**Background**

We supply home appliances to a large brand, which reopens our price every year. It wants a robot vacuum and mop for homes with hard floors, rugs, pets and long hair. It is a premium product, but repeated or needless parts will be challenged. Volume is 200,000 a year.

**Goals**

- Map rooms and find its way in the dark; stop at stairs.
- Pass under furniture 115 mm high and between legs 400 mm apart.
- Drive at 0.25 m/s or more and cross sills of 20 mm.
- Give at least 10 kPa of suction; hold 250 ml of dust and 70 ml of clean water.
- Sweep to within 20 mm of a room corner, and mop to within 5 mm of a wall along at least one side.
- Keep wet mopping gear 9 mm or more above carpet, and dry sweeping gear 3 mm or more above wet floors.
- Run three hours per charge at an average draw of 28 W.
- Sense furniture with a push below 5 N.
- Let the owner empty it, clear hair and change the mop without tools.

**Constraints**

- Mass up to 4.5 kg.
- Household safety to IEC 60335-2-2.
- Indoor use, with dust, hair and splashed water.
- It must work with the brand's existing dock, which charges a 14.4 V battery, refills water and sucks out dust. With the robot's middle as datum:
  - two charging contacts at the rear, 60 mm apart and 60 mm above the floor;
  - a water nozzle on the rear centre line, 34 mm up;
  - an infrared beam on the same line, 55 mm up;
  - a dust opening in the left flank, 55 mm behind the middle and 40 mm up.

The designer's answer:

**What the floor asks of the robot**

At 4.07 kg the robot weighs 40 N. Three cases size it: carpet, a 20 mm sill, and a wall with a corner. On carpet, with the pads up, I assume 6 N of rolling drag. On hard floors I assume 4 N, and the two wet pads add up to 6 N at a friction of 1, so the wheels must push with 10 N.

**Layout and reach**

1. **Round body, 350 mm across, wheels on its centre line.** The body turns on the spot without swinging a corner out. A D-shaped body would sweep corners better, but at this width its front corners would turn in a circle far beyond the 400 mm gap.

2. **Air runs front to back.** The brush roller lies 35 mm ahead of the axle. Behind it come bin, filter and blower, so the ducts stay short. The battery (397 g) sits 84 mm ahead of the axle and balances the blower and mop drives.

3. **A lidar turret on the deck.** A camera alone fails in the dark. A lidar sunk into the body wouldn't see all round. The turret brings the height to 103.8 mm, which the furniture allows.

4. **The right side is the wall side.** It carries the wall sensor, a swinging side brush and a swinging mop.
   - Stowed, the brush stops 37 mm short of a corner. Swung out by 40°, it comes within 14 mm. Fixed there, its hub would stand 13 mm outside the body.
   - The right pad moves out 40 mm, to 1 mm inside the body's side. Two pads fixed that far out would leave 78 mm unmopped between them.

**One gearbox idea, used six times**

5. **One tooth size and one cluster gear.** Module 0.7 with 12 and 45 teeth serves both wheels, three spindles and the roller: 11 identical clusters a robot, in acetal on steel pins. This answers the price talks better than six tuned gearboxes.

6. **Wheels.** Three stages give (45/12)³ = 52.7.
   - The motor's 0.007 N m becomes 0.28 N m after losses, or 7.8 N at the 36 mm tyre radius. Two wheels push with 15.6 N against the 10 N needed. At most 40 − 6 = 34 N rests on the tyres, so on wet floors they need a friction of at least 0.3, still to be measured.
   - The last tooth carries 0.28 / 0.01575 = 18 N, and 42 N at the 0.66 N m peak; its fatigue has yet to be worked out.
   - The tyre's middle overhangs its ball bearing by 10.4 mm. With 60 N on a bump, the axle sees 60 × 10.4 = 624 N mm there, or 29 MPa on 6 mm diameter, and about as much where it narrows to 4 mm.
   - Each arm is sprung and drops 30 mm, to keep the tyre down over sills.

7. **Spindles that lift without their own motors.** Each drive gives 0.25 N m; a pad pressed with 3 N needs about 3 × 0.047 = 0.14 N m, even at a friction of 1. Forward, the output gear drives the shaft. In reverse, a one-way clutch holds the shaft and a 270° ramp raises it. Three separate lift motors would be simpler to control, but would add 600,000 motors a year. The price is that pads can't scrub in reverse.

8. **Swings.** A small gear motor turns a 60-tooth sector. It gives 0.22 N m. A pad that stands still is dragged round the pivot, from which its cloth lies 70 mm away on average; at a friction of 1 that needs 3 N × 70 mm = 0.21 N m. That margin is thin, so the controller keeps the pad spinning while it swings.

**Hair, dust and water**

9. **Roller.** Rubber fins on an aluminium tube shed hair better than bristles. The 7.5 to 1 drive gives 0.05 N m, or 2.5 N at the fin tips. The housing pivots, and a screw-driven slider raises the roller by 5 mm.

10. **Bin and tank.** The clear bin has about 310 ml of room after the filter and grips are taken off. The tank holds about 86 ml. A pump feeds each pad through its drive's hollow pivot, so no hose has to swing.

**How the pieces are made**

At this volume nearly every plastic piece is injection moulded.

- **Chassis and bottom cover:** flame-retardant PC-ABS V0, since the chassis surrounds the battery above and at the sides, and the cover lies under it. The chassis's pillars are cored from below to keep walls even.
- **Deck, bumper, roller housing:** PC-ABS. Most notches lean about 4°, so mould halves can shut there instead of needing more slides.
- **Bin, tank, ducts, mop discs:** ABS; bin and tank are welded.
- **Gear cases and wheel arms:** PA6-GF30, which holds the gear centres. They need drafted walls and crush ribs at the bearings.
- **Gears:** acetal; motor pinions in PA6.
- **Tyres, brush arms, roller sleeve:** TPU or TPE moulded over their cores.
- **Lift shafts and clutch collars:** metal injection moulded; the collars are then hardened and ground.
- **Wheel axles and caster stem:** cold headed. **Contacts:** stamped brass. **Roller core, pivot tubes:** sawn tube.
- **Foam, cloth and hook tape:** die cut.
- **Bought:** motors, blower, pump, lidar, camera, sensors, battery, filter, bearings, clutches, pins, magnets and screws.

**Leads and hoses**

One main board lies above the battery, with most plugs near its edges. Leads to the wheel arms have slack loops; those of the swinging drives pass over their pivots. The lidar and microphone leads are long enough for the deck to lift.

**Assembly and service**

1. Build the wheel arms, spindle drives and roller module aside.
2. Fit switches, arms, springs and wheel housings to the chassis.
3. Add roller module, caster, tail roller, swing cover, spindle drives, swing drives and roller lift.
4. Add ducts, pump, blower, tank and rear wall, then front sensors and main board.
5. Screw on the deck from below; fit the bumper.
6. Fit floor sensors, battery and bottom cover.
7. Add roller, guard, side brush, pads, bin and lid.

The owner lifts the lid off its magnets to take the bin, pulls the pads off theirs, and opens two latches to free the roller. The side brush has one screw. The battery lies behind the bottom cover: the side brush comes off first, then the cover's five screws.

**Check against the brief**

| Target | Verdict |
|---|---|
| 115 mm height | Met: 103.8 mm |
| 400 mm gap | Met: 350 mm straight; 386 mm turning, with the pads stowed |
| 4.5 kg | Met: 4.07 kg |
| 0.25 m/s | Met: 0.3 m/s at 80 rpm |
| 20 mm sill | Not shown: on a square edge a 36 mm wheel alone needs a friction of √(36² − 16²) / 16 = 2, more than rubber gives. The lugs must hook on, or the wheels must grow |
| 10 kPa | To be tested: the blower is rated at 12 kPa, before losses in seals and ducts |
| 250 ml dust, 70 ml water | Met: about 310 and 86 ml |
| Corner 20 mm, wall 5 mm | Met with the body against the walls: 14 mm and 1 mm, right side only |
| Mop 9 mm above carpet | To be tested: 10.5 mm above the plane of the wheels, less what they sink into the pile |
| Dry gear 3 mm up | Met as drawn: 3.5 mm at the small tufts on the roller's guard; the scraper clears 4.2 mm and the roller 5 mm. Tufts 2.4 mm tall would clear only 2.7 mm, so they are 0.8 mm shorter: 2.7 + 0.8 = 3.5 mm, which leaves 0.5 mm for play and flattened tyres, a sum still to be done |
| Three hours at 28 W | Not shown: 14.4 × 6.4 / 28 = 3.3 h drains a new pack fully. If cut-off and ageing take over 9%, it needs cells of more capacity |
| Push below 5 N | Springs give 2.6 to 4.3 N head-on; friction, switch levers and pushes from the side to be tested. Missed at the rear wall and the pads' overhang, where no switch senses a push, and only the wheels' slowing shows it |
| Mapping, stairs | To be tested; lidar and four cliff sensors, all ahead of the axle. The robot must back only over floor just crossed, or get a rear sensor |
| Tool-free care | Met for bin, roller and pads; missed for hair under the side brush, which is held by a screw. Its hub must snap on to the shaft instead; its hold on rugs has to be tested. Nor does the caster pull out for hair: its pressed stem must become a snap |
| Dock positions | Met: contacts 61 mm apart, which their width of 24 mm allows, and 60 mm up, nozzle 34 mm, beam 55 mm; dust opening 55 mm back, 40 mm up. Charging, filling and emptying to be tested |
| IEC 60335-2-2 | To be tested; the chassis and the bottom cover, around and under the battery, are both of V0 grade |
| Splashed water | Not shown: the seams above the boards need seals, or the boards a coating |
| Price | Not costed |

**Weak spots**

- The caster roller's radius is 13 mm, so it can't roll up a 20 mm edge. The rounded bow and caster shell must slide up first. If that takes over 15.6 N, the bow must slope more gently.
- At the blower's full 70 W, the battery lasts little more than an hour.
- At 5 ml/min the tank lasts 17 minutes, so the robot returns often for water.
- With the right pad out, 38 mm stays unmopped between the pads and needs a second pass.
- The pads overhang the round body by 18 mm at the rear corners, and the right one by 43 mm when it is out. No bumper guards them there, nor the rear wall. The controller must stop a turn, or backing anywhere but into the dock, as soon as the wheel encoders show it slowing, since blocked wheels push with more than 5 N there; whether the push then stays below 5 N has to be tested. If not, the rear wall and pads need switches.
- The raised side brush grazes the bottom cover, and the controller keeps it swung in.

**What comes next**

The model below doesn't have the snaps of the side brush and the caster yet. These steps hold up its release.

1. Draw both snaps and try them.
2. Program the stop for slowing turns and backing, and measure the push in both.
3. Settle the other open points above.

design.py (build123d, millimetres) builds the pieces and their assembly, and ends with product, the parts list, where each made piece names the folder of its shop programs. Its other words: bodies: what moves as one, the first standing still; joins: how the copies of a body hold; joints: a tree, each at 0 in the pose drawn; stops: copies that meet at the end of a range; couples: gears, screws, belts and cables; followers: pushed along until they touch; rolls: how it runs on the floor; springs: their two ends; cables: drawn only; order: each copy with the way it comes from, and how far; show: about six seconds of the product at work; along: threaded on before the wire is fixed; bends: pressed aside as the other moves; yearly: how many are made in a year; spec: the ratings, loads, sizes and flows of such a product; drives: what moves each axis. Part 1 of 4:

FILE: design.py
"""Robot vacuum and mop. x is the robot's right, y is forward, and the origin lies on the floor between the wheels."""

import math
from functools import cache

from build123d import *


def polar(r, angle, centre=(0, 0)):
    return centre[0] + r * math.cos(math.radians(angle)), centre[1] + r * math.sin(math.radians(angle))


def bearing_to(a, b):
    return math.degrees(math.atan2(b[1] - a[1], b[0] - a[0]))


def placed(origin, angle, *spots):
    """Spots given in a frame that stands at origin and is turned by angle."""
    return [polar(v, angle + 90, polar(u, angle, origin)) for u, v in spots]


def both(*spots):
    """Each spot on the right and its twin on the left."""
    return [(side * x, y) for side in (1, -1) for x, y in spots]


def meet(a, to_a, b, to_b):
    """The point to_a from a and to_b from b, left of the line from a to b."""
    span = math.dist(a, b)
    return polar(to_a, bearing_to(a, b) + math.degrees(math.acos((to_a**2 + span**2 - to_b**2) / (2 * to_a * span))), a)


# ---------------------------------------------------------------- sizes

# Moulding and fastening
WALL, COVER_WALL, DRAFT, TALL_DRAFT = 2, 2.5, 1, 0.6
SHUT_DRAFT, DUCT_DRAFT = 4, 3  # lean of notches and windows, and of the ducts' mouths, in which one half of a mould shuts on the other
ROOT_R, THIN_ROOT_R, BOSS_ROOT_R = 1, 0.8, 0.5  # inside corners of walls, of thin walls, and round bosses
SMALL = dict(d=2.2, length=6.5, head=4.2, high=1.8, clear=2.5, pilot=1.75, boss=4.8, depth=5.6)  # thread-forming screws
LARGE = dict(d=2.9, length=9.5, head=5.5, high=2.4, clear=3.2, pilot=2.3, boss=6.4, depth=8.4)
MIDDLE, LONG = dict(SMALL, length=10), dict(SMALL, length=16)
GRIP, CRUSH = 0.04, 0.08  # a side: interference of a plain moulded seat, and of its crush ribs

# Body
BODY_R, HEIGHT, LID_TOP, RIM_TOP, DECK_TOP, DECK = 175, 103.8, 82, 80, 79.4, 76.8
BELLY, COVER_RIM, SKIRT, FLOOR, FLOOR_TOP = 11, 21.3, 24, 26, 28.2
WALL_R, WALL_LEAN, LID_R, FLOOR_FRONT_R, FLOOR_REAR_R = 172.1, 0.65, 163.5, 163.8, 171.9
SEAM_Y, SEAM_SIDE_Y, SEAM_STEP, SEAM_GAP = 59.5, 47.5, (101, 120), 0.8
REAR_START, RECESS_X = -13, 166  # the V between bumper and rear wall
PILLARS = [(156, -57.5), (0, -152.5), (-134, -98), (-122, 92), (35, 112), *both((156, -8))]
PILLAR_TOP = 66
COVER_SCREWS, COVER_SEAT = [(-74.5, 116.5), (149, -27.5), (102, -28), (-145, -56)], 18.5
RECESS_SCREW = (90, 71)
WALL_SCREWS = [polar(169.5, a) for a in (-33, -76, -104, -153)]
PANEL_SCREWS, PANEL_FOOT = both((60, 75), (112, 100), (25, 146)), 74
LID_MAGNETS, LID_MAGNET_D, MAGNET_H = both((75, 40), (15, -150)), 6, 2
LABEL = (-53.5, 53.5, 63.5, 99.5)
SWING_COVER_SCREWS, SWING_COVER_Z = [(70, -141), (131, -95), (56.5, -50)], 24.4
UNDER_BOSS = 23.6  # pilot bosses under the floor reach down to here

# Bumper, windows and vents
BUMPER_TRAVEL, STRIP_Z, STRIP_R = 2.5, (23.6, 25.7), (166.6, 171.9)
STRIP_SPANS = {"long": (65, 179.5), "short": (0.5, 28.8)}
STRIP_SCREWS = {"long": [polar(169.3, a) for a in (77, 118, 146, 175.5)], "short": [polar(169.3, a) for a in (4.5, 26)]}
ALL_STRIP_SCREWS = STRIP_SCREWS["long"] + STRIP_SCREWS["short"]
STRIP_TABS = {"long": (79, 124, 155, 178), "short": (2, 22)}
PEG_R = 160
NOTCH_ANGLE, NOTCH_TOP = 46, 47
SIDE_WINDOW = (15.3, 53.5)  # angle, height
FRONT_WINDOW = (50, 42, 72)  # half width, sill, head
VENT_SPANS, VENT_LOW, VENT_PITCH, VENT_COUNT = ((-55, -41), (-70, -56.5)), 36, 4.6, 8
GRILLE = (-11.5, 58)
CONTACT_ANGLES, CONTACT_Z, CONTACT_SIZE, CONTACT_T, CONTACT_TAB = (-80, -100), 60, (24, 9), 0.5, (5, 6)
DOCK_WINDOW_Z, FILLER_Z, DIMPLE_Z = 55, 34, 31
SPRING_X, SPRING_Z, SPRING_SEATS = 36, 54, (148, 165)  # bumper springs
BUMPER_SWITCHES, LEVER_TIP, LEVER_GAP = both((20, 156.5)), (12, 10), 0.8
BUMPER_PADS = [(x + LEVER_TIP[0], y + LEVER_TIP[1] + LEVER_GAP) for x, y in BUMPER_SWITCHES]
BUMPER_PAD_Z = (FLOOR_TOP + 0.4, 34)

# Turret and keys
LIDAR_AT, TURRET_CORNER, TURRET_BOW = (0, SEAM_Y), 7, 16
WELL_HALF, TURRET_FOOT, SCAN_Z, CAP_Z = 44.5, 75.2, (83.5, 92), 97
LIDAR_SCREWS, LIDAR_EAR_Z = [polar(49, a, LIDAR_AT) for a in (45, 135, 215, 325)], 68
MICROPHONES = [polar(27.5, a, LIDAR_AT) for a in (30, 150, 270)]
KEY_Y, KEY_PITCH, KEY_STRIP = 123, 21, (61, 15)
KEY_BOARD, KEY_BOARD_Z, KEY_BOARD_SCREWS = (-40, 40, 112, 134), 72.4, both((36, KEY_Y))
KEY_SOCKET = (-29, 130)  # under the board
KEY_TRAVEL, KEY_FLANGE, KEY_PAD_D, KEY_PAD_T = 0.65, 1.3, 6, 3

# Gears: one module and one cluster throughout
MODULE, BACKLASH, SHIFT = 0.7, 0.14, 0.35
Z_SMALL, Z_BIG, Z_SPINDLE, Z_ROLLER, Z_ROLLER_PINION, Z_SECTOR, Z_SWING = 12, 45, 52, 36, 18, 60, 14
CENTRES = lambda a, b: MODULE * (a + b) / 2
STAGE = CENTRES(Z_SMALL, Z_BIG)
SMALL_W, BIG_W, OUT_W, GEAR_GAP, GEAR_STEP = 3.8, 3.2, 3.4, 0.4, 3.6
CASE_FLOOR, CASE_ROOM, CASE_LID, CASE_WALL = 1.6, 11.4, 1.8, 1.5
GEAR_PIN, PIN_FEET, ROLLER_PIN_FOOT, CLUSTER_R = (2, 12), (0.2, -CASE_FLOOR), -2, 18.4  # feet: of the first and second pin, above the floor
MOTOR_D, MOTOR_L, MOTOR_SCREW, MOTOR_SEAT, MOTOR_SHAFT = 33, 25, 8.5, 1.5, (2, 12.6)  # 528 can

# Wheel modules: places are (y, z), widths run outward from ARM_X
TYRE_R, TYRE_X, TYRE_W, RIM_R, LUGS = 36, 109, 21, 30, 18
ARM_X, AXLE, KNUCKLE, ARM_DROP = 131, (0, TYRE_R), (43, 21), 38.5
WHEEL_MOTOR, SPRING_POST, SPRING_HOOK = (50.5, 56), (25, 69.1), (138.5, -40.1, 51.5)
SPRING_SLOPE = bearing_to(SPRING_HOOK[1:], SPRING_POST)
POST_D, DROP_CAM = 4.4, (14.8, 11, 50)  # the cam holds the drop switch down for three quarters of the drop
WHEEL_G1 = polar(STAGE, -148, WHEEL_MOTOR)
WHEEL_G2 = meet(WHEEL_G1, STAGE, AXLE, STAGE)
ARM_SCREWS = [(-9.3, 52.9), (35, 18.8), SPRING_POST]
KNUCKLE_LUGS, KNUCKLE_PIN = ((111.5, 114.7), (146.2, 149.4)), (4, 40)
HOOD_TOP, HOOD_WALL, HOOD_SCREWS, DROP_SWITCHES = 76.4, 2.6, [(149, -34.5), (153.2, 5), (94.4, 65)], both((131.5, 64.1))

# Spindle drives of the mops and the side brush: the pivot is their origin
ARM, SPINDLE_MOTOR, SPINDLE_MOTOR_ANGLE, CASE_Z, NOSE_Z, NOSE_D = 60, (23.5, 0), 57, 28.4, 17.6, 21.5
SPINDLE = (ARM, 0)
SPINDLE_G1 = polar(STAGE, SPINDLE_MOTOR_ANGLE - 90, SPINDLE_MOTOR)
SPINDLE_G2 = meet(SPINDLE_G1, STAGE, SPINDLE, CENTRES(Z_SMALL, Z_SPINDLE))
SPINDLE_SCREWS, SPINDLE_FEET = [(24, 21.5), (23, -21.5), (57, -22)], [(11, 5), (11, -5)]
GEAR_Z = CASE_Z + CASE_FLOOR
CASE_RIM = GEAR_Z + CASE_ROOM
CASE_TOP = CASE_RIM + CASE_LID
SLEEVE_D, SLEEVE_Z, BEARING_Z = 12, (24.5, 42.2), 24
CLUTCH, CLUTCH_TOP, COLLAR_WEB, COLLAR_FLANGE = (SLEEVE_D, 18, 5.4), 23, 21.2, (14, 0.7)
SHAFT_D, SHAFT_Z, HEX, LUG_Z, SHAFT_POCKET = 6, (5.5, 30.6), (5, 9.3), 28.5, 14
MOP_LIFT, MOP_FLOAT, LIFT_TURN = 10.5, 1, 270  # a pad stands this far above the floor, and can follow it this far down
SHAFT_LIFT = MOP_LIFT + MOP_FLOAT
LIFT_LEAD, MOP_TURN = SHAFT_LIFT * 360 / LIFT_TURN, LIFT_TURN * MOP_LIFT / SHAFT_LIFT
PIVOT_D, PIVOT_WALL, PIVOT_Z, SECTOR_KEY, SECTOR_W = 4, 0.8, (22.5, 54), 7, 3
SWING_CENTRES, BRACKET_Z, BRACKET_FEET = CENTRES(Z_SECTOR, Z_SWING), (46.6, 49.2), [(30, 9.5), (30, -9.5)]

# Mops
PAD_X, PAD_Y, PAD_R, PAD_T, PAD_BOSS, PAD_REACH = 66.5, -106.5, 67.5, 6, 36, 40
HOOK_TAPE, TAPE_T, MOP_MAGNET = (126, 108), 1, (5, 3)
MOP_SWING = 2 * math.degrees(math.asin(PAD_REACH / 2 / ARM))
RIGHT_MOP_ANGLE, LEFT_MOP_ANGLE, MOP_BRACKET_ANGLE = -90 - MOP_SWING / 2, -20, 96
RIGHT_MOP_PIVOT = polar(-ARM, RIGHT_MOP_ANGLE, (PAD_X, PAD_Y))
LEFT_MOP_PIVOT = polar(-ARM, LEFT_MOP_ANGLE, (-PAD_X, PAD_Y))

# Side brush
BRUSH_PIVOT, BRUSH_SWING, BRUSH_BRACKET_ANGLE = (52, 110), (-13.5, 26.5), 108
BRUSH_AT, BRUSH_PHASE, HUB_D, HUB_Z = polar(ARM, 0, BRUSH_PIVOT), -11, 30, (2, 13)
ARM_END, TUFT_ROOT, BRUSH_R = 31, 19, 65

# Roller module
ROLLER_Y, ROLLER_Z, ROLLER_R, FINS, FIN_TWIST = 35, 20, 20, 6, 62
OPENING, GUARD, GUARD_Z = (-83.5, 90, 22.5, 50), (-105, 105, -1.5, 60), (2.8, 13)
HOUSING_X, CORE_X, CORE_D, CORE_WALL, CAP_FLANGE = (-84, 94.8), (-77.5, 85), 22, 1.5, 1.9
ROLLER_PIVOT, ROLLER_ARMS, ROLLER_LIFT = (-12, 19), (-70, 60), 5
ROLLER_TILT = math.degrees(math.asin(ROLLER_LIFT / (ROLLER_Y - ROLLER_PIVOT[0])))
SNOUT, SNOUT_Y = (-35, 35, 37, 55), 2
LATCH_X, FRONT_HOOK_X, TUFT_X = (50, -44), (75, -68), (78, 23, -16, -70)
ROLLER_CLUSTER = polar(CENTRES(Z_SMALL, Z_ROLLER), 58)  # in the gear case: rearward and up from the roller
ROLLER_MOTOR = polar(CENTRES(Z_ROLLER_PINION, Z_BIG), 58, ROLLER_CLUSTER)
ROLLER_CASE_SCREWS, ROLLER_CASE_RIM, ROLLER_MOTOR_L = [(25.3, 0), (-13, 21.8)], 9.4, 37.8
BLOCK_X, BLOCK_SIDE = (89.5, 96), 11
LIFT_AT, LIFT_STROKE, NUT_FLOOR = (ROLLER_ARMS[1], -30), 1.6, 36.4
LIFT_FLOAT, ROLLER_FLOAT = 0.4, 1.1  # the slider draws back so far that the roller can sink by this angle and follow the floor
LIFT_FEET = [(LIFT_AT[0], LIFT_AT[1] + way * 11) for way in (1, -1)]

# Caster, tail roller and floor sensors
CASTER_AT, CASTER_WELL_R, CASTER_TRAIL, CASTER_R, CASTER_W = (0, 133), 24.5, 9, 13, 21
STEM_Z = (28.6, 35.3, 46)
TAIL_AT, TAIL_R, TAIL_W, TAIL_SCREWS = (-166, 10.7), 4, 13, both((15, -167))
CLIFFS = [(51, 148, -19), (-51, 148, 19), (155.5, 24.5, -81), (-155.5, 24.5, 81)]
CARPET_AT = (40.5, 130.5)

# Air and water
BIN, BIN_Z = (-94, 50, -66.5, -7.5), (29, 77.5)
FILTER, FILTER_Y, BIN_PORT = (-36, 36, 32.5, 71.5), (-66.25, -56.25), (-60, -49, 34, 47)
FLAP, FLAP_T, FLAP_SEAT = (-61.2, -47.8, 32.8, 54), 1, BIN[0] + 1.3
GASKET_T, INLET_MOUTH, EMPTYING_MOUTH = 4, -69.3, BIN[0] - 2.65  # both gaskets are squeezed by 28 per cent, and push the bin into the far corner of its well
FILTER_GASKET = (-38.5, 38.5, FLOOR_TOP + 0.3, 73.5), (-33, 33, 35.5, 68.5)
PORT_GASKET = (-66, -44.2, FLOOR_TOP + 0.3, 52), (-61.7, -47.3, 32.3, 48)
MOUNT_D, MOUNT_T = (46, 28), 4.5
BLOWER_AT, BLOWER_R, BLOWER_Z, INLET_TOP, INLET_WALL = (0, -113), 33, (45, 65), 42, 1.8
BLOWER_OUTLET = (-145, -125, 48, 63)
CLAMP_FEET, CLAMP_Z = [polar(way * 41, 20, BLOWER_AT) for way in (1, -1)], 67
INLET_SCREWS = [(-37.5, -93), (38.8, -88.5), (14, -140)]
EMPTYING_Y, EMPTYING_TOP, EMPTYING_SCREWS = (-66, -44.5), 50, [(-112, -69.5), (-152, -41)]
WELL_FOOT = 31.5  # of the bin's well; then its notches, with their sides at the foot and their heads
WELL_WAYS = [((SNOUT[0] - 9, SNOUT[1] + 9, -14, 0), SNOUT[3] + 8), ((-43.5, 43.5, -76, -60), 75.5), ((BIN[0] - 9, BIN[0] + 6, EMPTYING_Y[0] - 9, EMPTYING_Y[1] + 2.5), EMPTYING_TOP + 3)]
PUMP_AT, PUMP_SCREWS = (-130, -55), [(-112, -55), (-150, -55)]
HOSE_D, PORT_D, PUMP_PORTS = 2.4, 4.8, [(11.5, 61), (5.5, 68), (11.5, 70)]  # inlet, left and right outlet
TANK_Z, TANK_FEET, TANK_FOOT_Z = (46, 74.5), [(-46, -82), (-84, -136)], 39
TANK_PORTS, PORT_Z = [(-50, -149), (-60, -142)], 41  # filling and drawing
TANK_VENT, MEMBRANE = (-60, -90), (8, 0.3)

# Electrics
BATTERY, BATTERY_Z = (-88, 45, 64.8, 102.8), (14.6, 52.6)
BATTERY_PLUG, BATTERY_PAD, BATTERY_PAD_T = (BATTERY[0] - 5, 83, 38), (-30, 30, -8, 8), 2
POCKET_FOOT, POCKET_ROOF = 20, BATTERY_Z[1] + 0.7 * BATTERY_PAD_T
POCKET_TOP = POCKET_ROOF + 2.4
BOARD, BOARD_Z, BOARD_T = (-104, 28, 62, 142), 60.5, 1.6
BOARD_SCREWS = [(-85, 67.5), (23, 67.5), (-58, 136), (16, 136)]
# sockets of the main board: place, and the way the mouth faces (None: upward)
SOCKETS = {"left mop and pump": (-73, 62, -90), "roller": (-61, 62, -90), "dock": (-49, 62, -90), "blower": (-32.5, 62, -90), "roller lift": (-16.5, 62, -90), "mop swing": (-3.5, 62, -90),
           "right mop": (8.5, 62, -90), "right wheel": (28, 81, 0), "side brush": (28, 101, 0), "brush swing": (28, 123, 0), "battery": (-104, 83, 180), "left wheel": (-104, 101.5, 180),
           "left sensors": (-74.5, 126, None), "right sensors": (15, 111.5, None), "lidar": (-3, 108, None), "microphones": (-44, 128, None), "keys": (-45, 137, None),
           "front sensors": (-29.5, 137, None), "lights": (-15, 137, None), "camera": (-2, 137, None)}
PROCESSOR_AT, PROCESSOR, PAD_GAP = (-64, 104), (26, 26, 3), 0.5
SPREADER, SPREADER_TOP = (40, 36), 74.5
BRACKET_Y, BRACKET_HALF, CAMERA_Z, LASER_X = (151.4, 153.6), 44, 60, 22
FOOTED = {"Speaker": (GRILLE[0], 161), "Wall sensor": (SIDE_WINDOW[0], 160.8)}  # angle and radius of each one's screw


# ---------------------------------------------------------------- sketches and features

CUT, KEEP = Mode.SUBTRACT, Mode.INTERSECT


def discs(d, *spots):
    with BuildSketch() as sketch:
        with Locations(*(spots or [(0, 0)])):
            Circle(d / 2)
    return sketch.sketch


def oblong(x0, x1, y0, y1, r=0):
    with BuildSketch() as sketch:
        with Locations(((x0 + x1) / 2, (y0 + y1) / 2)):
            RectangleRounded(abs(x1 - x0), abs(y1 - y0), r) if r else Rectangle(abs(x1 - x0), abs(y1 - y0))
    return sketch.sketch


def slots(length, width, *places):
    """Round-ended slots at (x, y, angle)."""
    with BuildSketch() as sketch:
        with Locations(*[Location((x, y), angle) for x, y, angle in places]):
            SlotOverall(length, width)
    return sketch.sketch


def bars(length, width, *places):
    """Rectangles at (x, y, angle)."""
    with BuildSketch() as sketch:
        with Locations(*[Location((x, y), angle) for x, y, angle in places]):
            Rectangle(length, width)
    return sketch.sketch


def outline(*corners):
    """A polygon through (x, y) or (x, y, corner radius)."""
    with BuildSketch() as sketch:
        Polygon(*[c[:2] for c in corners], align=None)
        for x, y, r in (c for c in corners if len(c) > 2):
            fillet(sketch.vertices().sort_by_distance((x, y, 0))[0], r)
    return sketch.sketch


def hull(*circles, grow=0):
    """The belt line round circles (x, y, r), listed anticlockwise."""
    pairs = zip(circles, circles[1:] + circles[:1])
    normals = [bearing_to(a, b) - math.degrees(math.acos((a[2] - b[2]) / math.dist(a[:2], b[:2]))) for a, b in pairs]
    with BuildSketch() as sketch:
        with BuildLine():
            for k, here in enumerate(circles):
                following, sweep = circles[(k + 1) % len(circles)], (normals[k] - normals[k - 1]) % 360
                ThreePointArc(*[polar(here[2] + grow, normals[k - 1] + sweep * t, here) for t in (0, 0.5, 1)])
                Line(polar(here[2] + grow, normals[k], here), polar(following[2] + grow, normals[k], following))
        make_face()
    return sketch.sketch


def band(r0, r1, a0, a1, centre=(0, 0)):
    """Part of a ring, from angle a0 to a1."""
    angles = (a0, (a0 + a1) / 2, a1)
    with BuildSketch() as sketch:
        with BuildLine():
            ThreePointArc(*[polar(r0, a, centre) for a in angles])
            ThreePointArc(*[polar(r1, a, centre) for a in angles])
            Line(polar(r0, a0, centre), polar(r1, a0, centre))
            Line(polar(r0, a1, centre), polar(r1, a1, centre))
        make_face()
    return sketch.sketch


def arc_slot(centre, r, a0, a1, width):
    with BuildSketch() as sketch:
        SlotArc(Edge.make_three_point_arc(*[polar(r, a, centre) for a in (a0, (a0 + a1) / 2, a1)]), width)
    return sketch.sketch


def hexagon(across_flats):
    with BuildSketch() as sketch:
        RegularPolygon(across_flats / 2, 6, major_radius=False)
    return sketch.sketch


def squircle(half, centre=(0, 0)):
    """The turret's rounded square of eight arcs; half is measured to the middle of a side."""
    corner, side = (TURRET_CORNER, TURRET_CORNER), (-TURRET_BOW, 0)
    turn, r = bearing_to(side, corner), half + TURRET_BOW
    with BuildSketch() as sketch:
        with BuildLine():
            for quarter in range(0, 360, 90):
                start, end = polar(r, -turn, side), polar(r, turn, side)
                ThreePointArc(*placed(centre, quarter, start, (half, 0), end))
                ThreePointArc(*placed(centre, quarter, end, polar(math.dist(end, corner), 45, corner), end[::-1]))
        make_face()
    return sketch.sketch


@cache
def teeth(count, shift=0):
    """An involute wheel of MODULE, 20 degrees, with a tooth on +x."""
    pitch, pressure = MODULE * count / 2, math.radians(20)
    base, tip, root = pitch * math.cos(pressure), pitch + MODULE * (1 + shift), pitch - MODULE * (1.25 - shift)
    involute = lambda angle: math.tan(angle) - angle
    thick = MODULE * (math.pi / 2 + 2 * shift * math.tan(pressure)) - BACKLASH / 2
    half = lambda r: math.degrees(thick / (2 * pitch) + involute(pressure) - involute(math.acos(min(base / r, 1))))
    low = max(base, root)
    flank = (low, (low + tip) / 2, tip)
    with BuildSketch() as tooth:
        with BuildLine():
            for way in (1, -1):
                ThreePointArc(*[polar(r, way * half(r)) for r in flank])
            Line(polar(tip, -half(tip)), polar(tip, half(tip)))
            Polyline(polar(low, half(low)), polar(root - 0.5, half(low)), polar(root - 0.5, -half(low)), polar(low, -half(low)))
        make_face()
    with BuildSketch() as sketch:
        Circle(root)
        with PolarLocations(0, count):
            add(tooth.sketch)
    return sketch.sketch


def meshed(centre, count, phase, other, other_count):
    """The angle at which the wheel at other stands so that its gap meets a tooth of the wheel at centre."""
    line = bearing_to(centre, other)
    return line + 180 - 180 / other_count + (line - phase) * count / other_count


def draw(sketch, start, end, mode=Mode.ADD, draft=DRAFT, on=Plane.XY):
    """Extrudes the sketch from level start to level end above a plane; it narrows on the way by its draft."""
    faces = [face for part in (sketch if isinstance(sketch, list) else [sketch]) for face in (on.offset(start) * part).faces()]
    extrude(Sketch(faces), abs(end - start), dir=on.z_dir * math.copysign(1, end - start), taper=draft, mode=mode)


def plain(sketch, start, end, mode=Mode.ADD, on=Plane.XY):
    """The same without draft: short walls, seats, teeth and bought parts."""
    draw(sketch, start, end, mode, 0, on)


def blend(builder, radius, where=lambda spot: True, of=Select.LAST):
    """Rounds the inside corners that the last feature, or all so far, have left; where picks among them by their middles."""
    solid, faces, sharp = builder.part, builder.faces(of), []
    rims = [set(face.edges()) for face in faces]
    for edge in builder.edges(of):
        spot = edge.position_at(0.5)
        normals = [face.normal_at(spot) for face, rim in zip(faces, rims) if edge in rim] if where(spot) else []
        if len(normals) == 2 and normals[0].get_angle(normals[1]) > 30 and solid.is_inside(spot + (normals[0] - normals[1]) * 0.05):
            sharp.append(edge)
    fillet(sharp, radius)


def spun(*corners, at=(0, 0), mode=Mode.ADD):
    """Revolves the outline (r, z) about the upright through at."""
    revolve(Pos(*at) * (Plane.XZ * outline(*corners)), Axis((*at, 0), (0, 0, 1)), mode=mode)


def arc_walls(r0, r1, start, end, *spans):
    """Drafted ribs that follow the body's round, each from one angle to another."""
    lean = abs(end - start) * math.tan(math.radians(TALL_DRAFT))
    for a0, a1 in spans:
        revolve(Rot(0, 0, a0) * (Plane.XZ * outline((r0, start), (r1, start), (r1 - lean, end), (r0 + lean, end))), Axis.Z, a1 - a0)


def bosses(spots, root, face, screw=SMALL):
    """Screw bosses from level root to level face, with pilot holes from the face."""
    draw(discs(screw["boss"], *spots), root, face, draft=TALL_DRAFT)
    pilots(spots, face, root, screw)


def pilots(spots, face, toward, screw=SMALL):
    draw(discs(screw["pilot"], *spots), face, face + math.copysign(screw["depth"], toward - face), CUT, TALL_DRAFT)


def crush_ribs(d, shoulder, mouth, at=(0, 0)):
    """Six ribs in a moulded seat, which a ring of diameter d crushes as it is pressed in."""
    plain(discs(1, *[polar(d / 2 + 0.5 - CRUSH, a, at) for a in range(30, 360, 60)]), shoulder, mouth)


def radial(angle, r=0):
    """The upright plane that faces outward at that angle: its x runs anticlockwise, its y up."""
    return Plane((*polar(r, angle), 0), x_dir=(*polar(1, angle + 90), 0), z_dir=(*polar(1, angle), 0))


def up(spot, z, turn=0):
    return Location((*spot, z), (0, 0, turn))


def down(spot, z, turn=0):
    return up(spot, z, turn) * Rot(180, 0, 0)


def mirrored(part, about):
    with BuildPart() as twin:
        add(part)
        mirror(about=about, mode=Mode.REPLACE)
    return twin.part


# ---------------------------------------------------------------- gears


def make_cluster_gear():
    top = SMALL_W + BIG_W
    with BuildPart() as gear:
        plain(teeth(Z_SMALL, SHIFT), 0, SMALL_W)
        plain(teeth(Z_BIG, -SHIFT), SMALL_W, top)
        plain(discs(25) - discs(7), top, top - 1.2, CUT)  # web
        plain(discs(GEAR_PIN[0] + 0.08), 0, top, CUT)
    return gear.part


def pinion(count, shaft):
    with BuildPart() as gear:
        plain(teeth(count, SHIFT), 0, OUT_W)
        plain(discs(shaft - 0.04), 0, OUT_W, CUT)  # pressed on the knurl of the motor's shaft
    return gear.part


def make_motor_pinion():
    return pinion(Z_SMALL, MOTOR_SHAFT[0])


def make_roller_pinion():
    return pinion(Z_ROLLER_PINION, 2.3)


def make_wheel_gear():
    with BuildPart() as gear:
        plain(teeth(Z_BIG, -SHIFT), 0, OUT_W)
        plain(discs(8.4), 0, -0.6)  # bears on the inner ring
        plain(discs(25) - discs(11), OUT_W, OUT_W - 1.2, CUT)
        plain(discs(5.96), -0.6, OUT_W, CUT)  # pressed on the axle's knurl
    return gear.part


def make_roller_gear():
    with BuildPart() as gear:
        plain(teeth(Z_ROLLER, -SHIFT), 0, OUT_W)
        plain(discs(13.4), 0, -0.6)
        spun((0, -4.6), (SLEEVE_D / 2 - 0.3, -4.6), (SLEEVE_D / 2 + GRIP, -4), (SLEEVE_D / 2 + GRIP, -0.6), (0, -0.6))  # seat of bearing 6701
        draw(bars(6.3, 6.3, (0, 0, 0)), -4.6, 1.6, CUT)  # socket of the roller
    return gear.part


@cache
def make_right_lift_gear():
    """Output gear of a spindle. Forward, the wall of its pocket drives the shaft's lug; in reverse its ramp lifts the lug."""
    (foot, top), gear_z, ramp_r, floor = SLEEVE_Z, GEAR_Z + GEAR_GAP, 5, LUG_Z - 1
    ramp = Face.make_surface_from_curves(*[Edge.make_helix(LIFT_LEAD, LIFT_LEAD * (LIFT_TURN + 35) / 360, r, (0, 0, LUG_Z - 1.33)) for r in (2.5, 5.5)])
    with BuildPart() as way:
        draw(discs(2 * ramp_r) - oblong(1.1, 9, -9, -1.3), 0, top - floor)
        mirror(about=Plane.XY.offset(top / 2), mode=Mode.REPLACE)  # wider at the top
        add(Solid.extrude(ramp, (0, 0, floor - top)), mode=CUT)
        plain(discs(SHAFT_D - 0.4), floor, top, CUT)
    with BuildPart() as gear:
        plain(teeth(Z_SPINDLE, -SHIFT), gear_z, gear_z + OUT_W)
        plain(discs(30) - discs(14), gear_z + OUT_W, gear_z + OUT_W - 1.2, CUT)
        spun((0, foot), (SLEEVE_D / 2 - 0.3, foot), (SLEEVE_D / 2 + GRIP, foot + 0.6), (SLEEVE_D / 2 + GRIP, BEARING_Z + 4), (6.7, BEARING_Z + 4), (6.7, gear_z + 1),
             (6.1, gear_z + 1), (5.96, top), (0, top))  # seat of bearing 6701
        spun((0, foot), (SHAFT_D / 2 + 0.1, foot), (SHAFT_D / 2 + 0.04, floor - 1), (SHAFT_D / 2 + 0.24, top), (0, top), mode=CUT)
        add(way.part, mode=CUT)
    return gear.part


def make_left_lift_gear():
    return mirrored(make_right_lift_gear(), Plane.XZ)


def make_lift_shaft():
    foot, top = SHAFT_Z
    with BuildPart() as shaft:
        plain(discs(SHAFT_D), SLEEVE_Z[0], top)
        plain(hexagon(HEX[0]), SLEEVE_Z[0], foot)
        plain(discs(2, (0, LUG_Z)) + oblong(-1, 1, LUG_Z, top), 2, 4.6, on=Plane.YZ)  # lug
        draw(discs(3.9), top, SHAFT_POCKET, CUT, TALL_DRAFT)  # the spring's pocket
        plain(discs(2.5), foot, foot + 6, CUT)  # M2.5 for the side brush
    return shaft.part


def make_clutch_collar():
    """Race of the one-way clutch. The shaft's hexagon slides in it, so the shaft can rise but can't turn backward."""
    (flange, thick), r, low = COLLAR_FLANGE, CLUTCH[0] / 2 - 0.005, CLUTCH_TOP - CLUTCH[2] + 0.2
    with BuildPart() as collar:
        spun((4.55, low), (r - 0.3, low), (r, low + 0.3), (r, CLUTCH_TOP), (flange / 2, CLUTCH_TOP), (flange / 2, CLUTCH_TOP + thick), (0, CLUTCH_TOP + thick), (0, COLLAR_WEB), (4.5, COLLAR_WEB))
        plain(hexagon(HEX[0] + 0.12), COLLAR_WEB, CLUTCH_TOP + thick, CUT)
    return collar.part


def make_swing_sector():
    low = CASE_TOP + 0.2
    with BuildPart() as sector:
        plain((teeth(Z_SECTOR, -SHIFT) & band(3, 30, 69, 129)) + discs(13), low, low + SECTOR_W)
        plain(band(9, 17, 79, 119), low + SECTOR_W, low + SECTOR_W - 1.2, CUT)
        plain(bars(SECTOR_KEY + 0.1, SECTOR_KEY + 0.1, (0, 0, 0)), low, low + SECTOR_W, CUT)
    return sector.part


def d_bore(d, flat):
    return discs(d) & oblong(-d, d, -d, flat - d / 2)


def make_swing_pinion():
    with BuildPart() as gear:
        plain(teeth(Z_SWING, SHIFT), 0, SECTOR_W + 1)
        plain(d_bore(2.96, 2.46), 0, SECTOR_W + 1, CUT)  # pressed on the N20's D shaft
    return gear.part


# ---------------------------------------------------------------- gear cases


def gear_room(edge, *posts):
    """The room of a case inside that outline; the posts (x, y, diameter) that stand in its wall run smoothly into it."""
    with BuildSketch() as room:
        add(edge - [discs(d, (x, y)) for x, y, d in posts])
        fillet([corner for corner in room.vertices() if any(abs(math.dist((corner.X, corner.Y), (x, y)) - d / 2) < 1e-4 for x, y, d in posts)
                and edge.wire().distance_to(corner) < 1e-4], ROOT_R)
    return room.sketch


def gear_posts(floor, first, second):
    """Thrust bosses and pin seats on a case's floor, for the first and the second cluster."""
    plain(discs(5, second), floor, floor + GEAR_GAP - 0.1)
    draw(discs(5, first), floor, floor + GEAR_GAP + GEAR_STEP - 0.1)
    for spot, foot in zip((first, second), PIN_FEET):
        plain(discs(GEAR_PIN[0] - 0.02, spot), floor + 5, floor + foot, CUT)


def lid_posts(rim, first, second):
    """The same under a case's lid."""
    plain(discs(5, first), rim, rim - GEAR_GAP + 0.1)
    draw(discs(5, second), rim, rim - GEAR_GAP - GEAR_STEP + 0.1)
    for spot, foot in zip((first, second), PIN_FEET):
        plain(discs(GEAR_PIN[0] + 0.03, spot), rim - 5, rim - CASE_ROOM + foot + GEAR_PIN[1] + 0.05, CUT)


def motor_holes(at, angle, face, back, boss=6.3, apart=MOTOR_SCREW):
    """Through a wall from the motor's face to its back, where the screws have spot faces."""
    screws = [polar(way * apart, angle, at) for way in (1, -1)]
    plain(discs(boss, at) + discs(2.8, *screws), face, back, CUT)
    plain(discs(5.3, *screws), face + math.copysign(MOTOR_SEAT, back - face), back, CUT)


def spindle_outline(grow=0):
    return hull((0, 0, 7.5), (*SPINDLE_G1, CLUSTER_R), (*SPINDLE, 20.8), (*SPINDLE_G2, CLUSTER_R), grow=grow)


def make_spindle_case():
    with BuildPart() as case:
        draw(spindle_outline(), CASE_RIM, CASE_Z, draft=TALL_DRAFT)
        draw(discs(SMALL["boss"] + 0.6, *SPINDLE_SCREWS), CASE_RIM, CASE_Z, draft=TALL_DRAFT)
        draw(discs(NOSE_D, SPINDLE), CASE_Z, NOSE_Z)
        blend(case, BOSS_ROOT_R)
        draw(gear_room(spindle_outline(-CASE_WALL), *[(*spot, 4.6) for spot in SPINDLE_SCREWS]), CASE_RIM, GEAR_Z, CUT, TALL_DRAFT)
        blend(case, THIN_ROOT_R)
        pilots(SPINDLE_SCREWS, CASE_RIM, GEAR_Z)
        draw(discs(7.4), GEAR_Z, CASE_RIM, draft=TALL_DRAFT)
        draw(discs(PIVOT_D + 0.36), CASE_RIM, CASE_Z, CUT, TALL_DRAFT)
        draw(discs(SMALL["boss"], *SPINDLE_FEET), GEAR_Z, GEAR_Z + 5.5)
        pilots(SPINDLE_FEET, CASE_Z, CASE_RIM)
        gear_posts(GEAR_Z, SPINDLE_G1, SPINDLE_G2)
        spun((0, NOSE_Z), (9.2, NOSE_Z), (9 - GRIP, NOSE_Z + 0.5), (9 - GRIP, CLUTCH_TOP), (7.9, CLUTCH_TOP), (7.9, BEARING_Z), (9.05, BEARING_Z), (9.05, BEARING_Z + 4),
             (9.3, GEAR_Z), (0, GEAR_Z), at=SPINDLE, mode=CUT)  # seats of the clutch and of bearing 6701
        crush_ribs(18, BEARING_Z, BEARING_Z + 3.4, SPINDLE)
    return case.part


def make_spindle_lid():
    with BuildPart() as lid:
        plain(spindle_outline() + discs(SMALL["boss"] + 0.6, *SPINDLE_SCREWS), CASE_RIM, CASE_TOP)
        plain(discs(15.5, SPINDLE), CASE_TOP, CASE_TOP + 1)
        plain(discs(SLEEVE_D + 0.15, SPINDLE), CASE_RIM, SLEEVE_Z[1] + 0.2, CUT)  # upper journal of the sleeve
        draw(discs(2.3, SPINDLE), SLEEVE_Z[1] + 0.2, CASE_RIM - 6)  # guides the spring
        plain(bars(SECTOR_KEY, SECTOR_KEY, (0, 0, 0)), CASE_TOP, CASE_TOP + SECTOR_W)
        plain(discs(PIVOT_D + 0.1), CASE_RIM, CASE_TOP + SECTOR_W, CUT)
        lid_posts(CASE_RIM, SPINDLE_G1, SPINDLE_G2)
        motor_holes(SPINDLE_MOTOR, SPINDLE_MOTOR_ANGLE, CASE_TOP, CASE_RIM)
        plain(discs(SMALL["clear"], *SPINDLE_SCREWS), CASE_RIM, CASE_TOP, CUT)
    return lid.part


def make_pivot_tube():
    """Pivot of a spindle drive; at the mops it also leads the water down to the pad."""
    with BuildPart() as tube:
        plain(discs(PIVOT_D) - discs(PIVOT_D - 2 * PIVOT_WALL), 0, PIVOT_Z[1] - PIVOT_Z[0])
    return tube.part


def micro_motor_seat(at, angle):
    """Holes for an N20 gear motor on a bracket: boss, and two M1.6 at 9 apart."""
    screws = [polar(way * 4.5, angle, at) for way in (1, -1)]
    plain(discs(4.2, at) + discs(1.8, *screws), *BRACKET_Z, CUT)
    plain(discs(3.5, *screws), BRACKET_Z[0], BRACKET_Z[0] + 1.4, CUT)


def bracket_feet(spots):
    plain(discs(SMALL["clear"], *spots), *BRACKET_Z, CUT)
    plain(discs(SMALL["boss"], *spots), BRACKET_Z[0] + WALL, BRACKET_Z[1], CUT)


def make_swing_bracket():
    with BuildPart() as bracket:
        plain(hull((0, 0, 5), (*BRACKET_FEET[1], 4), (*BRACKET_FEET[0], 4)), *BRACKET_Z)
        micro_motor_seat((SWING_CENTRES, 0), 0)
        plain(discs(PIVOT_D + 0.1), *BRACKET_Z, CUT)
        bracket_feet(BRACKET_FEET)
    return bracket.part


# ---------------------------------------------------------------- wheel modules


def arm_outline(grow=0):
    return hull((*AXLE, CLUSTER_R), (*WHEEL_G2, CLUSTER_R), (*KNUCKLE, 4), (*WHEEL_MOTOR, 17), grow=grow)


ARM_RIM = CASE_FLOOR + CASE_ROOM
WHEEL_MOTOR_ANGLE = bearing_to(WHEEL_MOTOR, WHEEL_G1) + 90


def post_tab():
    """Joins the spring's post to the arm at both ends, so that the hook passes round it."""
    return hull((*SPRING_POST, 3), (*polar(6, -70, SPRING_POST), 3.2))


@cache
def make_right_wheel_arm():
    inboard, (cam, *span) = KNUCKLE_LUGS[0][1] + 0.3 - ARM_X, DROP_CAM
    with BuildPart() as arm:
        draw(arm_outline(0.1), 0, ARM_RIM, draft=TALL_DRAFT)
        draw(discs(SMALL["boss"] + 0.8, ARM_SCREWS[0]), 0, ARM_RIM, draft=TALL_DRAFT)
        draw(arc_slot(KNUCKLE, cam - 0.9, *span, 1.8), 0, ARM_RIM, draft=TALL_DRAFT)
        plain([band(3, cam - 0.9, *span, KNUCKLE), post_tab()], 0, CASE_FLOOR)
        draw(gear_room(arm_outline(-CASE_WALL), *[(*spot, 4.6) for spot in ARM_SCREWS[:2]], (*KNUCKLE, 7.4)), ARM_RIM, CASE_FLOOR, CUT, TALL_DRAFT)
        blend(arm, THIN_ROOT_R)
        pilots(ARM_SCREWS[:2], ARM_RIM, CASE_FLOOR)
        bosses([SPRING_POST], CASE_FLOOR, ARM_RIM, dict(SMALL, boss=POST_D + 0.2))
        draw(hull((*KNUCKLE, 3.85), (*polar(9, -15.6, KNUCKLE), 1.6)), 0, inboard, draft=TALL_DRAFT)  # knuckle, with the tail that stops the drop
        draw(discs(KNUCKLE_PIN[0] + 0.7, KNUCKLE), ARM_RIM, inboard + 3, CUT, TALL_DRAFT)
        plain(discs(KNUCKLE_PIN[0] + 0.1, KNUCKLE), inboard + 3, inboard, CUT)
        draw(discs(17, AXLE), 0, -5)
        blend(arm, THIN_ROOT_R)
        spun((0, -5), (5.3, -5), (5.3, -3.6), (6.55, -3.6), (6.55, 1.2), (6.8, CASE_FLOOR), (0, CASE_FLOOR), at=AXLE, mode=CUT)  # seat of bearing 686
        crush_ribs(13, -3.6, 0.6, AXLE)
        gear_posts(CASE_FLOOR, WHEEL_G1, WHEEL_G2)
        motor_holes(WHEEL_MOTOR, WHEEL_MOTOR_ANGLE, 0, CASE_FLOOR)
    return arm.part


@cache
def make_right_arm_cover():
    top = ARM_RIM + CASE_LID
    with BuildPart() as cover:
        plain(arm_outline() + discs(SMALL["boss"] + 0.6, ARM_SCREWS[0]) + post_tab(), ARM_RIM, top)
        lid_posts(ARM_RIM, WHEEL_G1, WHEEL_G2)
        draw(discs(7, AXLE), ARM_RIM, ARM_RIM - 3.5)
        plain(discs(4.1, AXLE), ARM_RIM - 3.5, ARM_RIM + 0.6, CUT)
        plain(discs(KNUCKLE_PIN[0] + 0.1, KNUCKLE) + discs(SMALL["clear"], *ARM_SCREWS), ARM_RIM, top, CUT)
    return cover.part


def make_left_wheel_arm():
    return mirrored(make_right_wheel_arm(), Plane.YZ)


def make_left_arm_cover():
    return mirrored(make_right_arm_cover(), Plane.YZ)


AXLE_PROFILE = [(0, -18.5), (2.6, -18.5), (3, -18), (3, 5.4), (2, 7.1), (2, 13), (1.7, 13.3), (0, 13.3)]
AXLE_KNURLS = ((-17.8, -11), (1.6, 5.2))


def make_wheel_axle():
    with BuildPart() as axle:
        spun(*AXLE_PROFILE)
    return axle.part


def rim_corners():
    half = TYRE_W / 2
    return [(RIM_R - 0.2, 0), (RIM_R, half - 1.5), (RIM_R + 1, half - 1.5), (RIM_R + 1, half + 1.5), (RIM_R, half + 1.5), (RIM_R - 0.2, TYRE_W)]


def make_wheel_hub():
    axle_end, ring = ARM_X + AXLE_PROFILE[0][1] - TYRE_X, ARM_X - 3.6 - TYRE_X
    web = 2.2
    with BuildSketch() as pockets:
        add(discs(2 * RIM_R - 3.7) - discs(21.4) - bars(2 * RIM_R, 1.1, *[(0, 0, a) for a in range(0, 180, 60)]))  # between six spokes
        fillet(pockets.vertices(), 2 * ROOT_R)
    with BuildPart() as hub:
        spun((0, 0), *rim_corners(), (9.5, TYRE_W), (9.2, web, ROOT_R), (5.6, web, ROOT_R), (5.3, ring - 2), (4.3, ring - 2, BOSS_ROOT_R), (4.2, ring), (3.3, ring), (3.09, ring - 0.5),
             (3.01, axle_end + 7.5), (2.98, axle_end + 7.4), (2.98, axle_end), (0, axle_end))  # the ring round the bearing boss keeps hair out
        draw(pockets.sketch, TYRE_W, web, CUT)
        blend(hub, ROOT_R)
    return hub.part


def make_tyre():
    half, pitch = TYRE_W / 2, 360 / LUGS
    with BuildPart() as row:
        draw(discs(2 * TYRE_R) - [band(TYRE_R - 2.4, TYRE_R + 1, k * pitch + 6, k * pitch + 14) for k in range(LUGS)], half, 0, draft=2)
    with BuildPart() as tyre:
        add([row.part, down((0, 0), TYRE_W, pitch / 2) * row.part])  # two staggered rows of lugs
        spun((0, 0), *rim_corners(), (0, TYRE_W), mode=CUT)
    return tyre.part


def hood_outline(grow=0):
    g = grow
    return outline((107.4 - g, -41.2 - g, 3 + g), (143.5 + g, -41.2 - g, 1.6 + g), (143.5 + g, -24 - g, 3 - g), (148.2 + g, -24 - g, 1.6 + g), (148.2 + g, 68.7 + g, 3 + g), (99.6 - g, 68.7 + g, 4.6 + g),
                   (99.6 - g, 8.5 - g, 2 + g), (107.4 - g, 8.5 - g, 3.5 - g))


def hood_ways():
    """The windows of a wheel housing."""
    x, y, z = SPRING_HOOK
    with BuildPart() as ways:
        draw(oblong(x - 2.4, x + 2.4, y - 6, y + 2), FLOOR_TOP, z - 1.5, draft=SHUT_DRAFT)  # the spring pulls upward, and hooks under this lintel
        draw(oblong(101.2, 108.4, 61.6, 73), HOOD_TOP, 66, draft=SHUT_DRAFT)  # way of the motor's cable
        draw(oblong(126.6, 144.9, 66.5, 73.5), FLOOR_TOP, FLOOR_TOP + 7, draft=SHUT_DRAFT)  # way of the switch's cable
    return ways.part


@cache
def make_right_wheel_housing():
    roof = HOOD_TOP - 2.2
    with BuildPart() as housing:
        draw(hood_outline(HOOD_WALL), FLOOR_TOP, HOOD_TOP, draft=TALL_DRAFT)
        plain(discs(6.4, *HOOD_SCREWS) + bars(4, 6.4, *[(x + way * 2, y, 0) for (x, y), way in zip(HOOD_SCREWS, (-1, -1, 1))]), FLOOR_TOP, FLOOR_TOP + WALL)
        draw(hood_outline(), FLOOR_TOP, roof, CUT, TALL_DRAFT)
        blend(housing, ROOT_R)
        draw(oblong(131.5, 134.5, -5.5, -2, 0.6), roof, 54.95, draft=TALL_DRAFT)  # the arm rests on this stop
        plain(discs(SMALL["clear"], *HOOD_SCREWS), FLOOR_TOP, FLOOR_TOP + WALL, CUT)
        add(hood_ways(), mode=CUT)
    return housing.part


def make_left_wheel_housing():
    return mirrored(make_right_wheel_housing(), Plane.YZ)


# ---------------------------------------------------------------- mops and side brush


def make_mop_disc():
    boss, rim, top, seat, mouth = PAD_BOSS / 2, 63, 11.5, SHAFT_Z[0] + MOP_FLOAT, HEX[1] + MOP_FLOAT
    with BuildPart() as disc:
        spun((0, 2), (4, 2), (5.5, 2.6), (7, 2.6), (8.5, 2), (boss - 0.3, 2, 1.5), (boss, top - 1.7, THIN_ROOT_R), (47.5, top - 1.7), (55, PAD_T), (rim, PAD_T), (rim - 0.05, PAD_T + 1.7), (55.5, PAD_T + 1.7),
             (48, top), (boss - 1.6, top), (boss - 1.9, 4, ROOT_R), (4.3, 4, ROOT_R), (4.15, mouth), (0, mouth))
        draw(bars(36, 1.3, *[(*polar(35.5, a), a) for a in range(0, 360, 30)]) & discs(2 * 47.6), top - 1.7, PAD_T - TAPE_T)  # ribs that press the cloth
        draw(hexagon(HEX[0] + 0.24), mouth, seat, CUT, TALL_DRAFT)
        plain(discs(MOP_MAGNET[0] + 0.1), seat, seat - MOP_MAGNET[1], CUT)
        plain([outline(polar(57, a), polar(60.8, a + 3), polar(60.8, a + 11), polar(57, a + 8)) for a in range(0, 360, 12)], PAD_T, PAD_T + 1.7, CUT)  # water runs through to the cloth
    return disc.part


def cloth_corners():
    return [polar(PAD_R - 1.4 * (k % 2), k * 3) for k in range(120)]


def make_mop_cloth():
    with BuildPart() as cloth:
        plain(outline(*cloth_corners()) - discs(PAD_BOSS + 0.4), 0, PAD_T - TAPE_T)
    return cloth.part


def make_hook_tape():
    with BuildPart() as tape:
        plain(discs(HOOK_TAPE[0]) - discs(HOOK_TAPE[1]), 0, TAPE_T)
    return tape.part


def hub_corners():
    return [(HUB_D / 2 - 0.15, HUB_Z[0], 4.5), (HUB_D / 2, HUB_Z[1])]


def make_brush_hub():
    (low, top), r = HUB_Z, HUB_D / 2
    with BuildPart() as hub:
        spun((3, low), *hub_corners(), (r - 1.5, top), (r - 1.8, low + 1.8, 2.8), (4.3, low + 1.8), (4.15, HEX[1]), (1.4, HEX[1]), (1.4, SHAFT_Z[0] - 1.2), (2.9, SHAFT_Z[0] - 1.2))
        draw(hexagon(HEX[0] + 0.24), HEX[1], SHAFT_Z[0], CUT, TALL_DRAFT)
    return hub.part


def tuft_body():
    """Lies along +x from the hub's axis, and slopes down to the floor."""
    with BuildPart() as body:
        loft([Plane.YZ.offset(x) * oblong(-w, w, low, high) for x, w, low, high in ((TUFT_ROOT, 2.2, 4.4, 6.6), (25, 1.8, 3, 4.8), (ARM_END + 1, 1.8, 2.2, 4), (45, 2, 0.9, 2.4), (BRUSH_R, 3.4, 0, 1.3))], ruled=True)
    return body.part


def make_bristle_tuft():
    with BuildPart() as tuft:
        add(tuft_body())
        plain([outline((42, 0.6 * k), (BRUSH_R + 1, 1.4 * k - 0.2), (BRUSH_R + 1, 1.4 * k + 0.2)) for k in (-1.5, -0.5, 0.5, 1.5)], -1, 5, CUT)  # the bristles fan out
    return tuft.part


def make_brush_arms():
    r = HUB_D / 2
    with BuildPart() as arm:
        loft([Plane.YZ.offset(x) * oblong(-w, w, low, high, 1) for x, w, low, high in ((r - 2, 3.6, 5, 10), (22, 3.4, 2.6, 7), (ARM_END, 3.2, 1.3, 5.2))], ruled=True)
        add(tuft_body(), mode=CUT)
    with BuildPart() as arms:
        spun((r - 1, 7.5), (r + 1.8, 7.5), (r + 1.8, 10.5), (r - 1, 10.5))
        with PolarLocations(0, 3):
            add(arm.part)
        spun((0, HUB_Z[0]), *hub_corners(), (0, HUB_Z[1]), mode=CUT)
    return arms.part

# ---------------------------------------------------------------- caster and tail


def make_caster_shell():
    """About the swivel axis; the roller trails toward -y."""
    r, top, half = CASTER_WELL_R - 1.3, 28.6, CASTER_W / 2 + 0.6
    with BuildPart() as hollow:
        spun((0, 9), (r - 2.3, 9, 11), (r - 1.8, top), (0, top))
        draw(oblong(-half - 2.2, half + 2.2, -30, 7.4, 2), 7, top, CUT, TALL_DRAFT)
    with BuildPart() as shell:
        spun((0, 7), (r - 0.4, 7, 13), (r, top), (0, top))
        add(hollow.part, mode=CUT)
        blend(shell, THIN_ROOT_R)
        draw(oblong(-half, half, -30, 5.2, 1.5), 6, top - 1.9, CUT, TALL_DRAFT)
        blend(shell, ROOT_R)
        draw(discs(8), top, STEM_Z[1])
        blend(shell, THIN_ROOT_R)
        plain(discs(3.96), STEM_Z[1], STEM_Z[0], CUT)
        plain(discs(2.97, (-CASTER_TRAIL, CASTER_R)), -r, r, CUT, on=Plane.YZ)
    return shell.part


def make_caster_roller():
    half, r = CASTER_W / 2, CASTER_R
    with BuildPart() as roller:
        with BuildSketch(Plane.XZ):
            with BuildLine():
                ThreePointArc((r - 1.5, -half), (r, 0), (r - 1.5, half))
                Polyline((r - 1.5, half), (r - 3.4, half), (r - 3.6, 1.2), (3.8, 1.2), (3.5, half), (1.72, half), (1.55, 0), (1.72, -half), (3.5, -half), (3.8, -1.2), (r - 3.6, -1.2), (r - 3.4, -half), (r - 1.5, -half))
            make_face()
        revolve(axis=Axis.Z)
    return roller.part


STEM_PROFILE = [(0, STEM_Z[0]), (1.7, STEM_Z[0]), (2, STEM_Z[0] + 0.5), (2, STEM_Z[2] + 0.2), (3.5, STEM_Z[2] + 0.2), (3.5, STEM_Z[2] + 1.6), (0, STEM_Z[2] + 1.6)]


def make_caster_stem():
    with BuildPart() as stem:
        spun(*STEM_PROFILE)
    return stem.part


def tail_outline(g=0):
    side = [(6.5 + g, -143.5 + g, 3 + g), (12 + g, -153, 6), (13 + g, -160.5 + g, 5 - g), (27 + 3 * g, -168.6, 0.6), (12, -171.8 - g)]
    return outline(*side[::-1], *[(-c[0], *c[1:]) for c in side][0:5])


def make_tail_block():
    low, (y, z), half = 12, TAIL_AT, TAIL_W / 2 + 0.4
    with BuildPart() as block:
        draw(tail_outline(), FLOOR, low)
        side = [(5, -145.5), (10, -153), (11, -161), (13, -163.6), (11.6, -165), (11.6, -170), (8.7, -170), (8.7, -159.4)]
        draw(outline(*side[::-1], *[(-x, v) for x, v in side]), FLOOR, low + WALL, CUT)
        draw(oblong(-half, half, y - TAIL_R - 0.5, y + TAIL_R + 0.8, 0.5), low, FLOOR - WALL, CUT)
        draw(discs(9, PILLARS[1]), low + WALL, FLOOR)
        draw(discs(6.8, PILLARS[1]), low, FLOOR, CUT, TALL_DRAFT)  # way to the deck screw
        pilots(TAIL_SCREWS, FLOOR, low)
        draw(discs(4, *TAIL_SCREWS), low, FLOOR - 7, CUT)
        draw([oblong(way * half, way * (half + 3.2), y - 2.5, y + 2.5, 0.6) for way in (1, -1)], low, z - 2.3)  # lugs
        plain(discs(1.98, TAIL_AT), -30, 30, CUT, on=Plane.YZ)
    return block.part


def make_tail_roller():
    half = TAIL_W / 2
    with BuildPart() as roller:
        spun((1.16, -half), (TAIL_R - 0.15, -half, 0.5), (TAIL_R, 0), (TAIL_R - 0.15, half, 0.5), (1.16, half), (1.05, 0))
    return roller.part


# ---------------------------------------------------------------- chassis and covers

SWING_UNITS = [(BRUSH_PIVOT, BRUSH_BRACKET_ANGLE), (RIGHT_MOP_PIVOT, MOP_BRACKET_ANGLE)]
BRACKET_SCREWS = [spot for pivot, angle in SWING_UNITS for spot in placed(pivot, angle, *BRACKET_FEET)] + LIFT_FEET
LEFT_MOP_SCREWS = placed(LEFT_MOP_PIVOT, LEFT_MOP_ANGLE, *SPINDLE_FEET)
FOOT_SCREWS = [polar(r, angle) for angle, r in FOOTED.values()]
SWITCH_PLACES = [(*spot, 0) for spot in BUMPER_SWITCHES] + [(*spot, 180) for spot in DROP_SWITCHES]
SWITCH_HOLES, SWITCH_H = [(-3.25, 1.8), (3.25, 1.8)], 5.8
SWITCH_PEGS, SWITCH_SCREWS = zip(*[placed((x, y), a, *SWITCH_HOLES) for x, y, a in SWITCH_PLACES])
STRIP_PEGS = [polar(PEG_R, a) for angles in STRIP_TABS.values() for a in angles]
CLIFF_CABLES = [polar(6 * math.copysign(1, x), a, (x, y)) for x, y, a in CLIFFS]


def tall_pillars(builder, spots, top, screw=SMALL):
    """Tall pillars on the floor, cored from below, with a pilot hole at the top."""
    step = top - screw["depth"] - 0.4
    draw(discs(6.8, *spots), FLOOR_TOP, step, draft=TALL_DRAFT)
    blend(builder, BOSS_ROOT_R)
    draw(discs(3.8, *spots), FLOOR, step - 1.4, CUT, TALL_DRAFT)
    bosses(spots, step, top, screw)


def wheel_opening(side):
    (inner, outer), (y, _) = KNUCKLE_LUGS, KNUCKLE
    corners = [(107.8, -41), (131.6, -41), (131.6, -23.6), (148, -23.6), (148, y - 4.5), (outer[0], y - 4.5), (outer[0], 57.7), (130.5, 57.7), (130.5, y + 4.5), (inner[1], y + 4.5), (inner[1], y - 4.5), (107.8, y - 4.5)]
    return outline(*[(side * u, v) for u, v in corners][::side])


def mop_slot(width):
    return arc_slot(RIGHT_MOP_PIVOT, ARM, RIGHT_MOP_ANGLE, RIGHT_MOP_ANGLE + MOP_SWING, width)


def brush_slot(width):
    return arc_slot(BRUSH_PIVOT, ARM, BRUSH_SWING[0], BRUSH_SWING[1] + 12, width)


def plug_window():
    """A finger reaches the battery's plug through here."""
    x0, _, y0, y1 = BATTERY
    with BuildPart() as window:
        draw(oblong(x0 - 22, x0 + 4, y0 + 7.5, y1 - 8.5, 4), POCKET_TOP, POCKET_FOOT - 1, draft=SHUT_DRAFT)
    return window.part


def pocket_outline(g):
    x0, x1, y0, y1 = BATTERY
    return oblong(x0 - g, x1 + g, y0 - g, y1 + g, 1.9 + g)
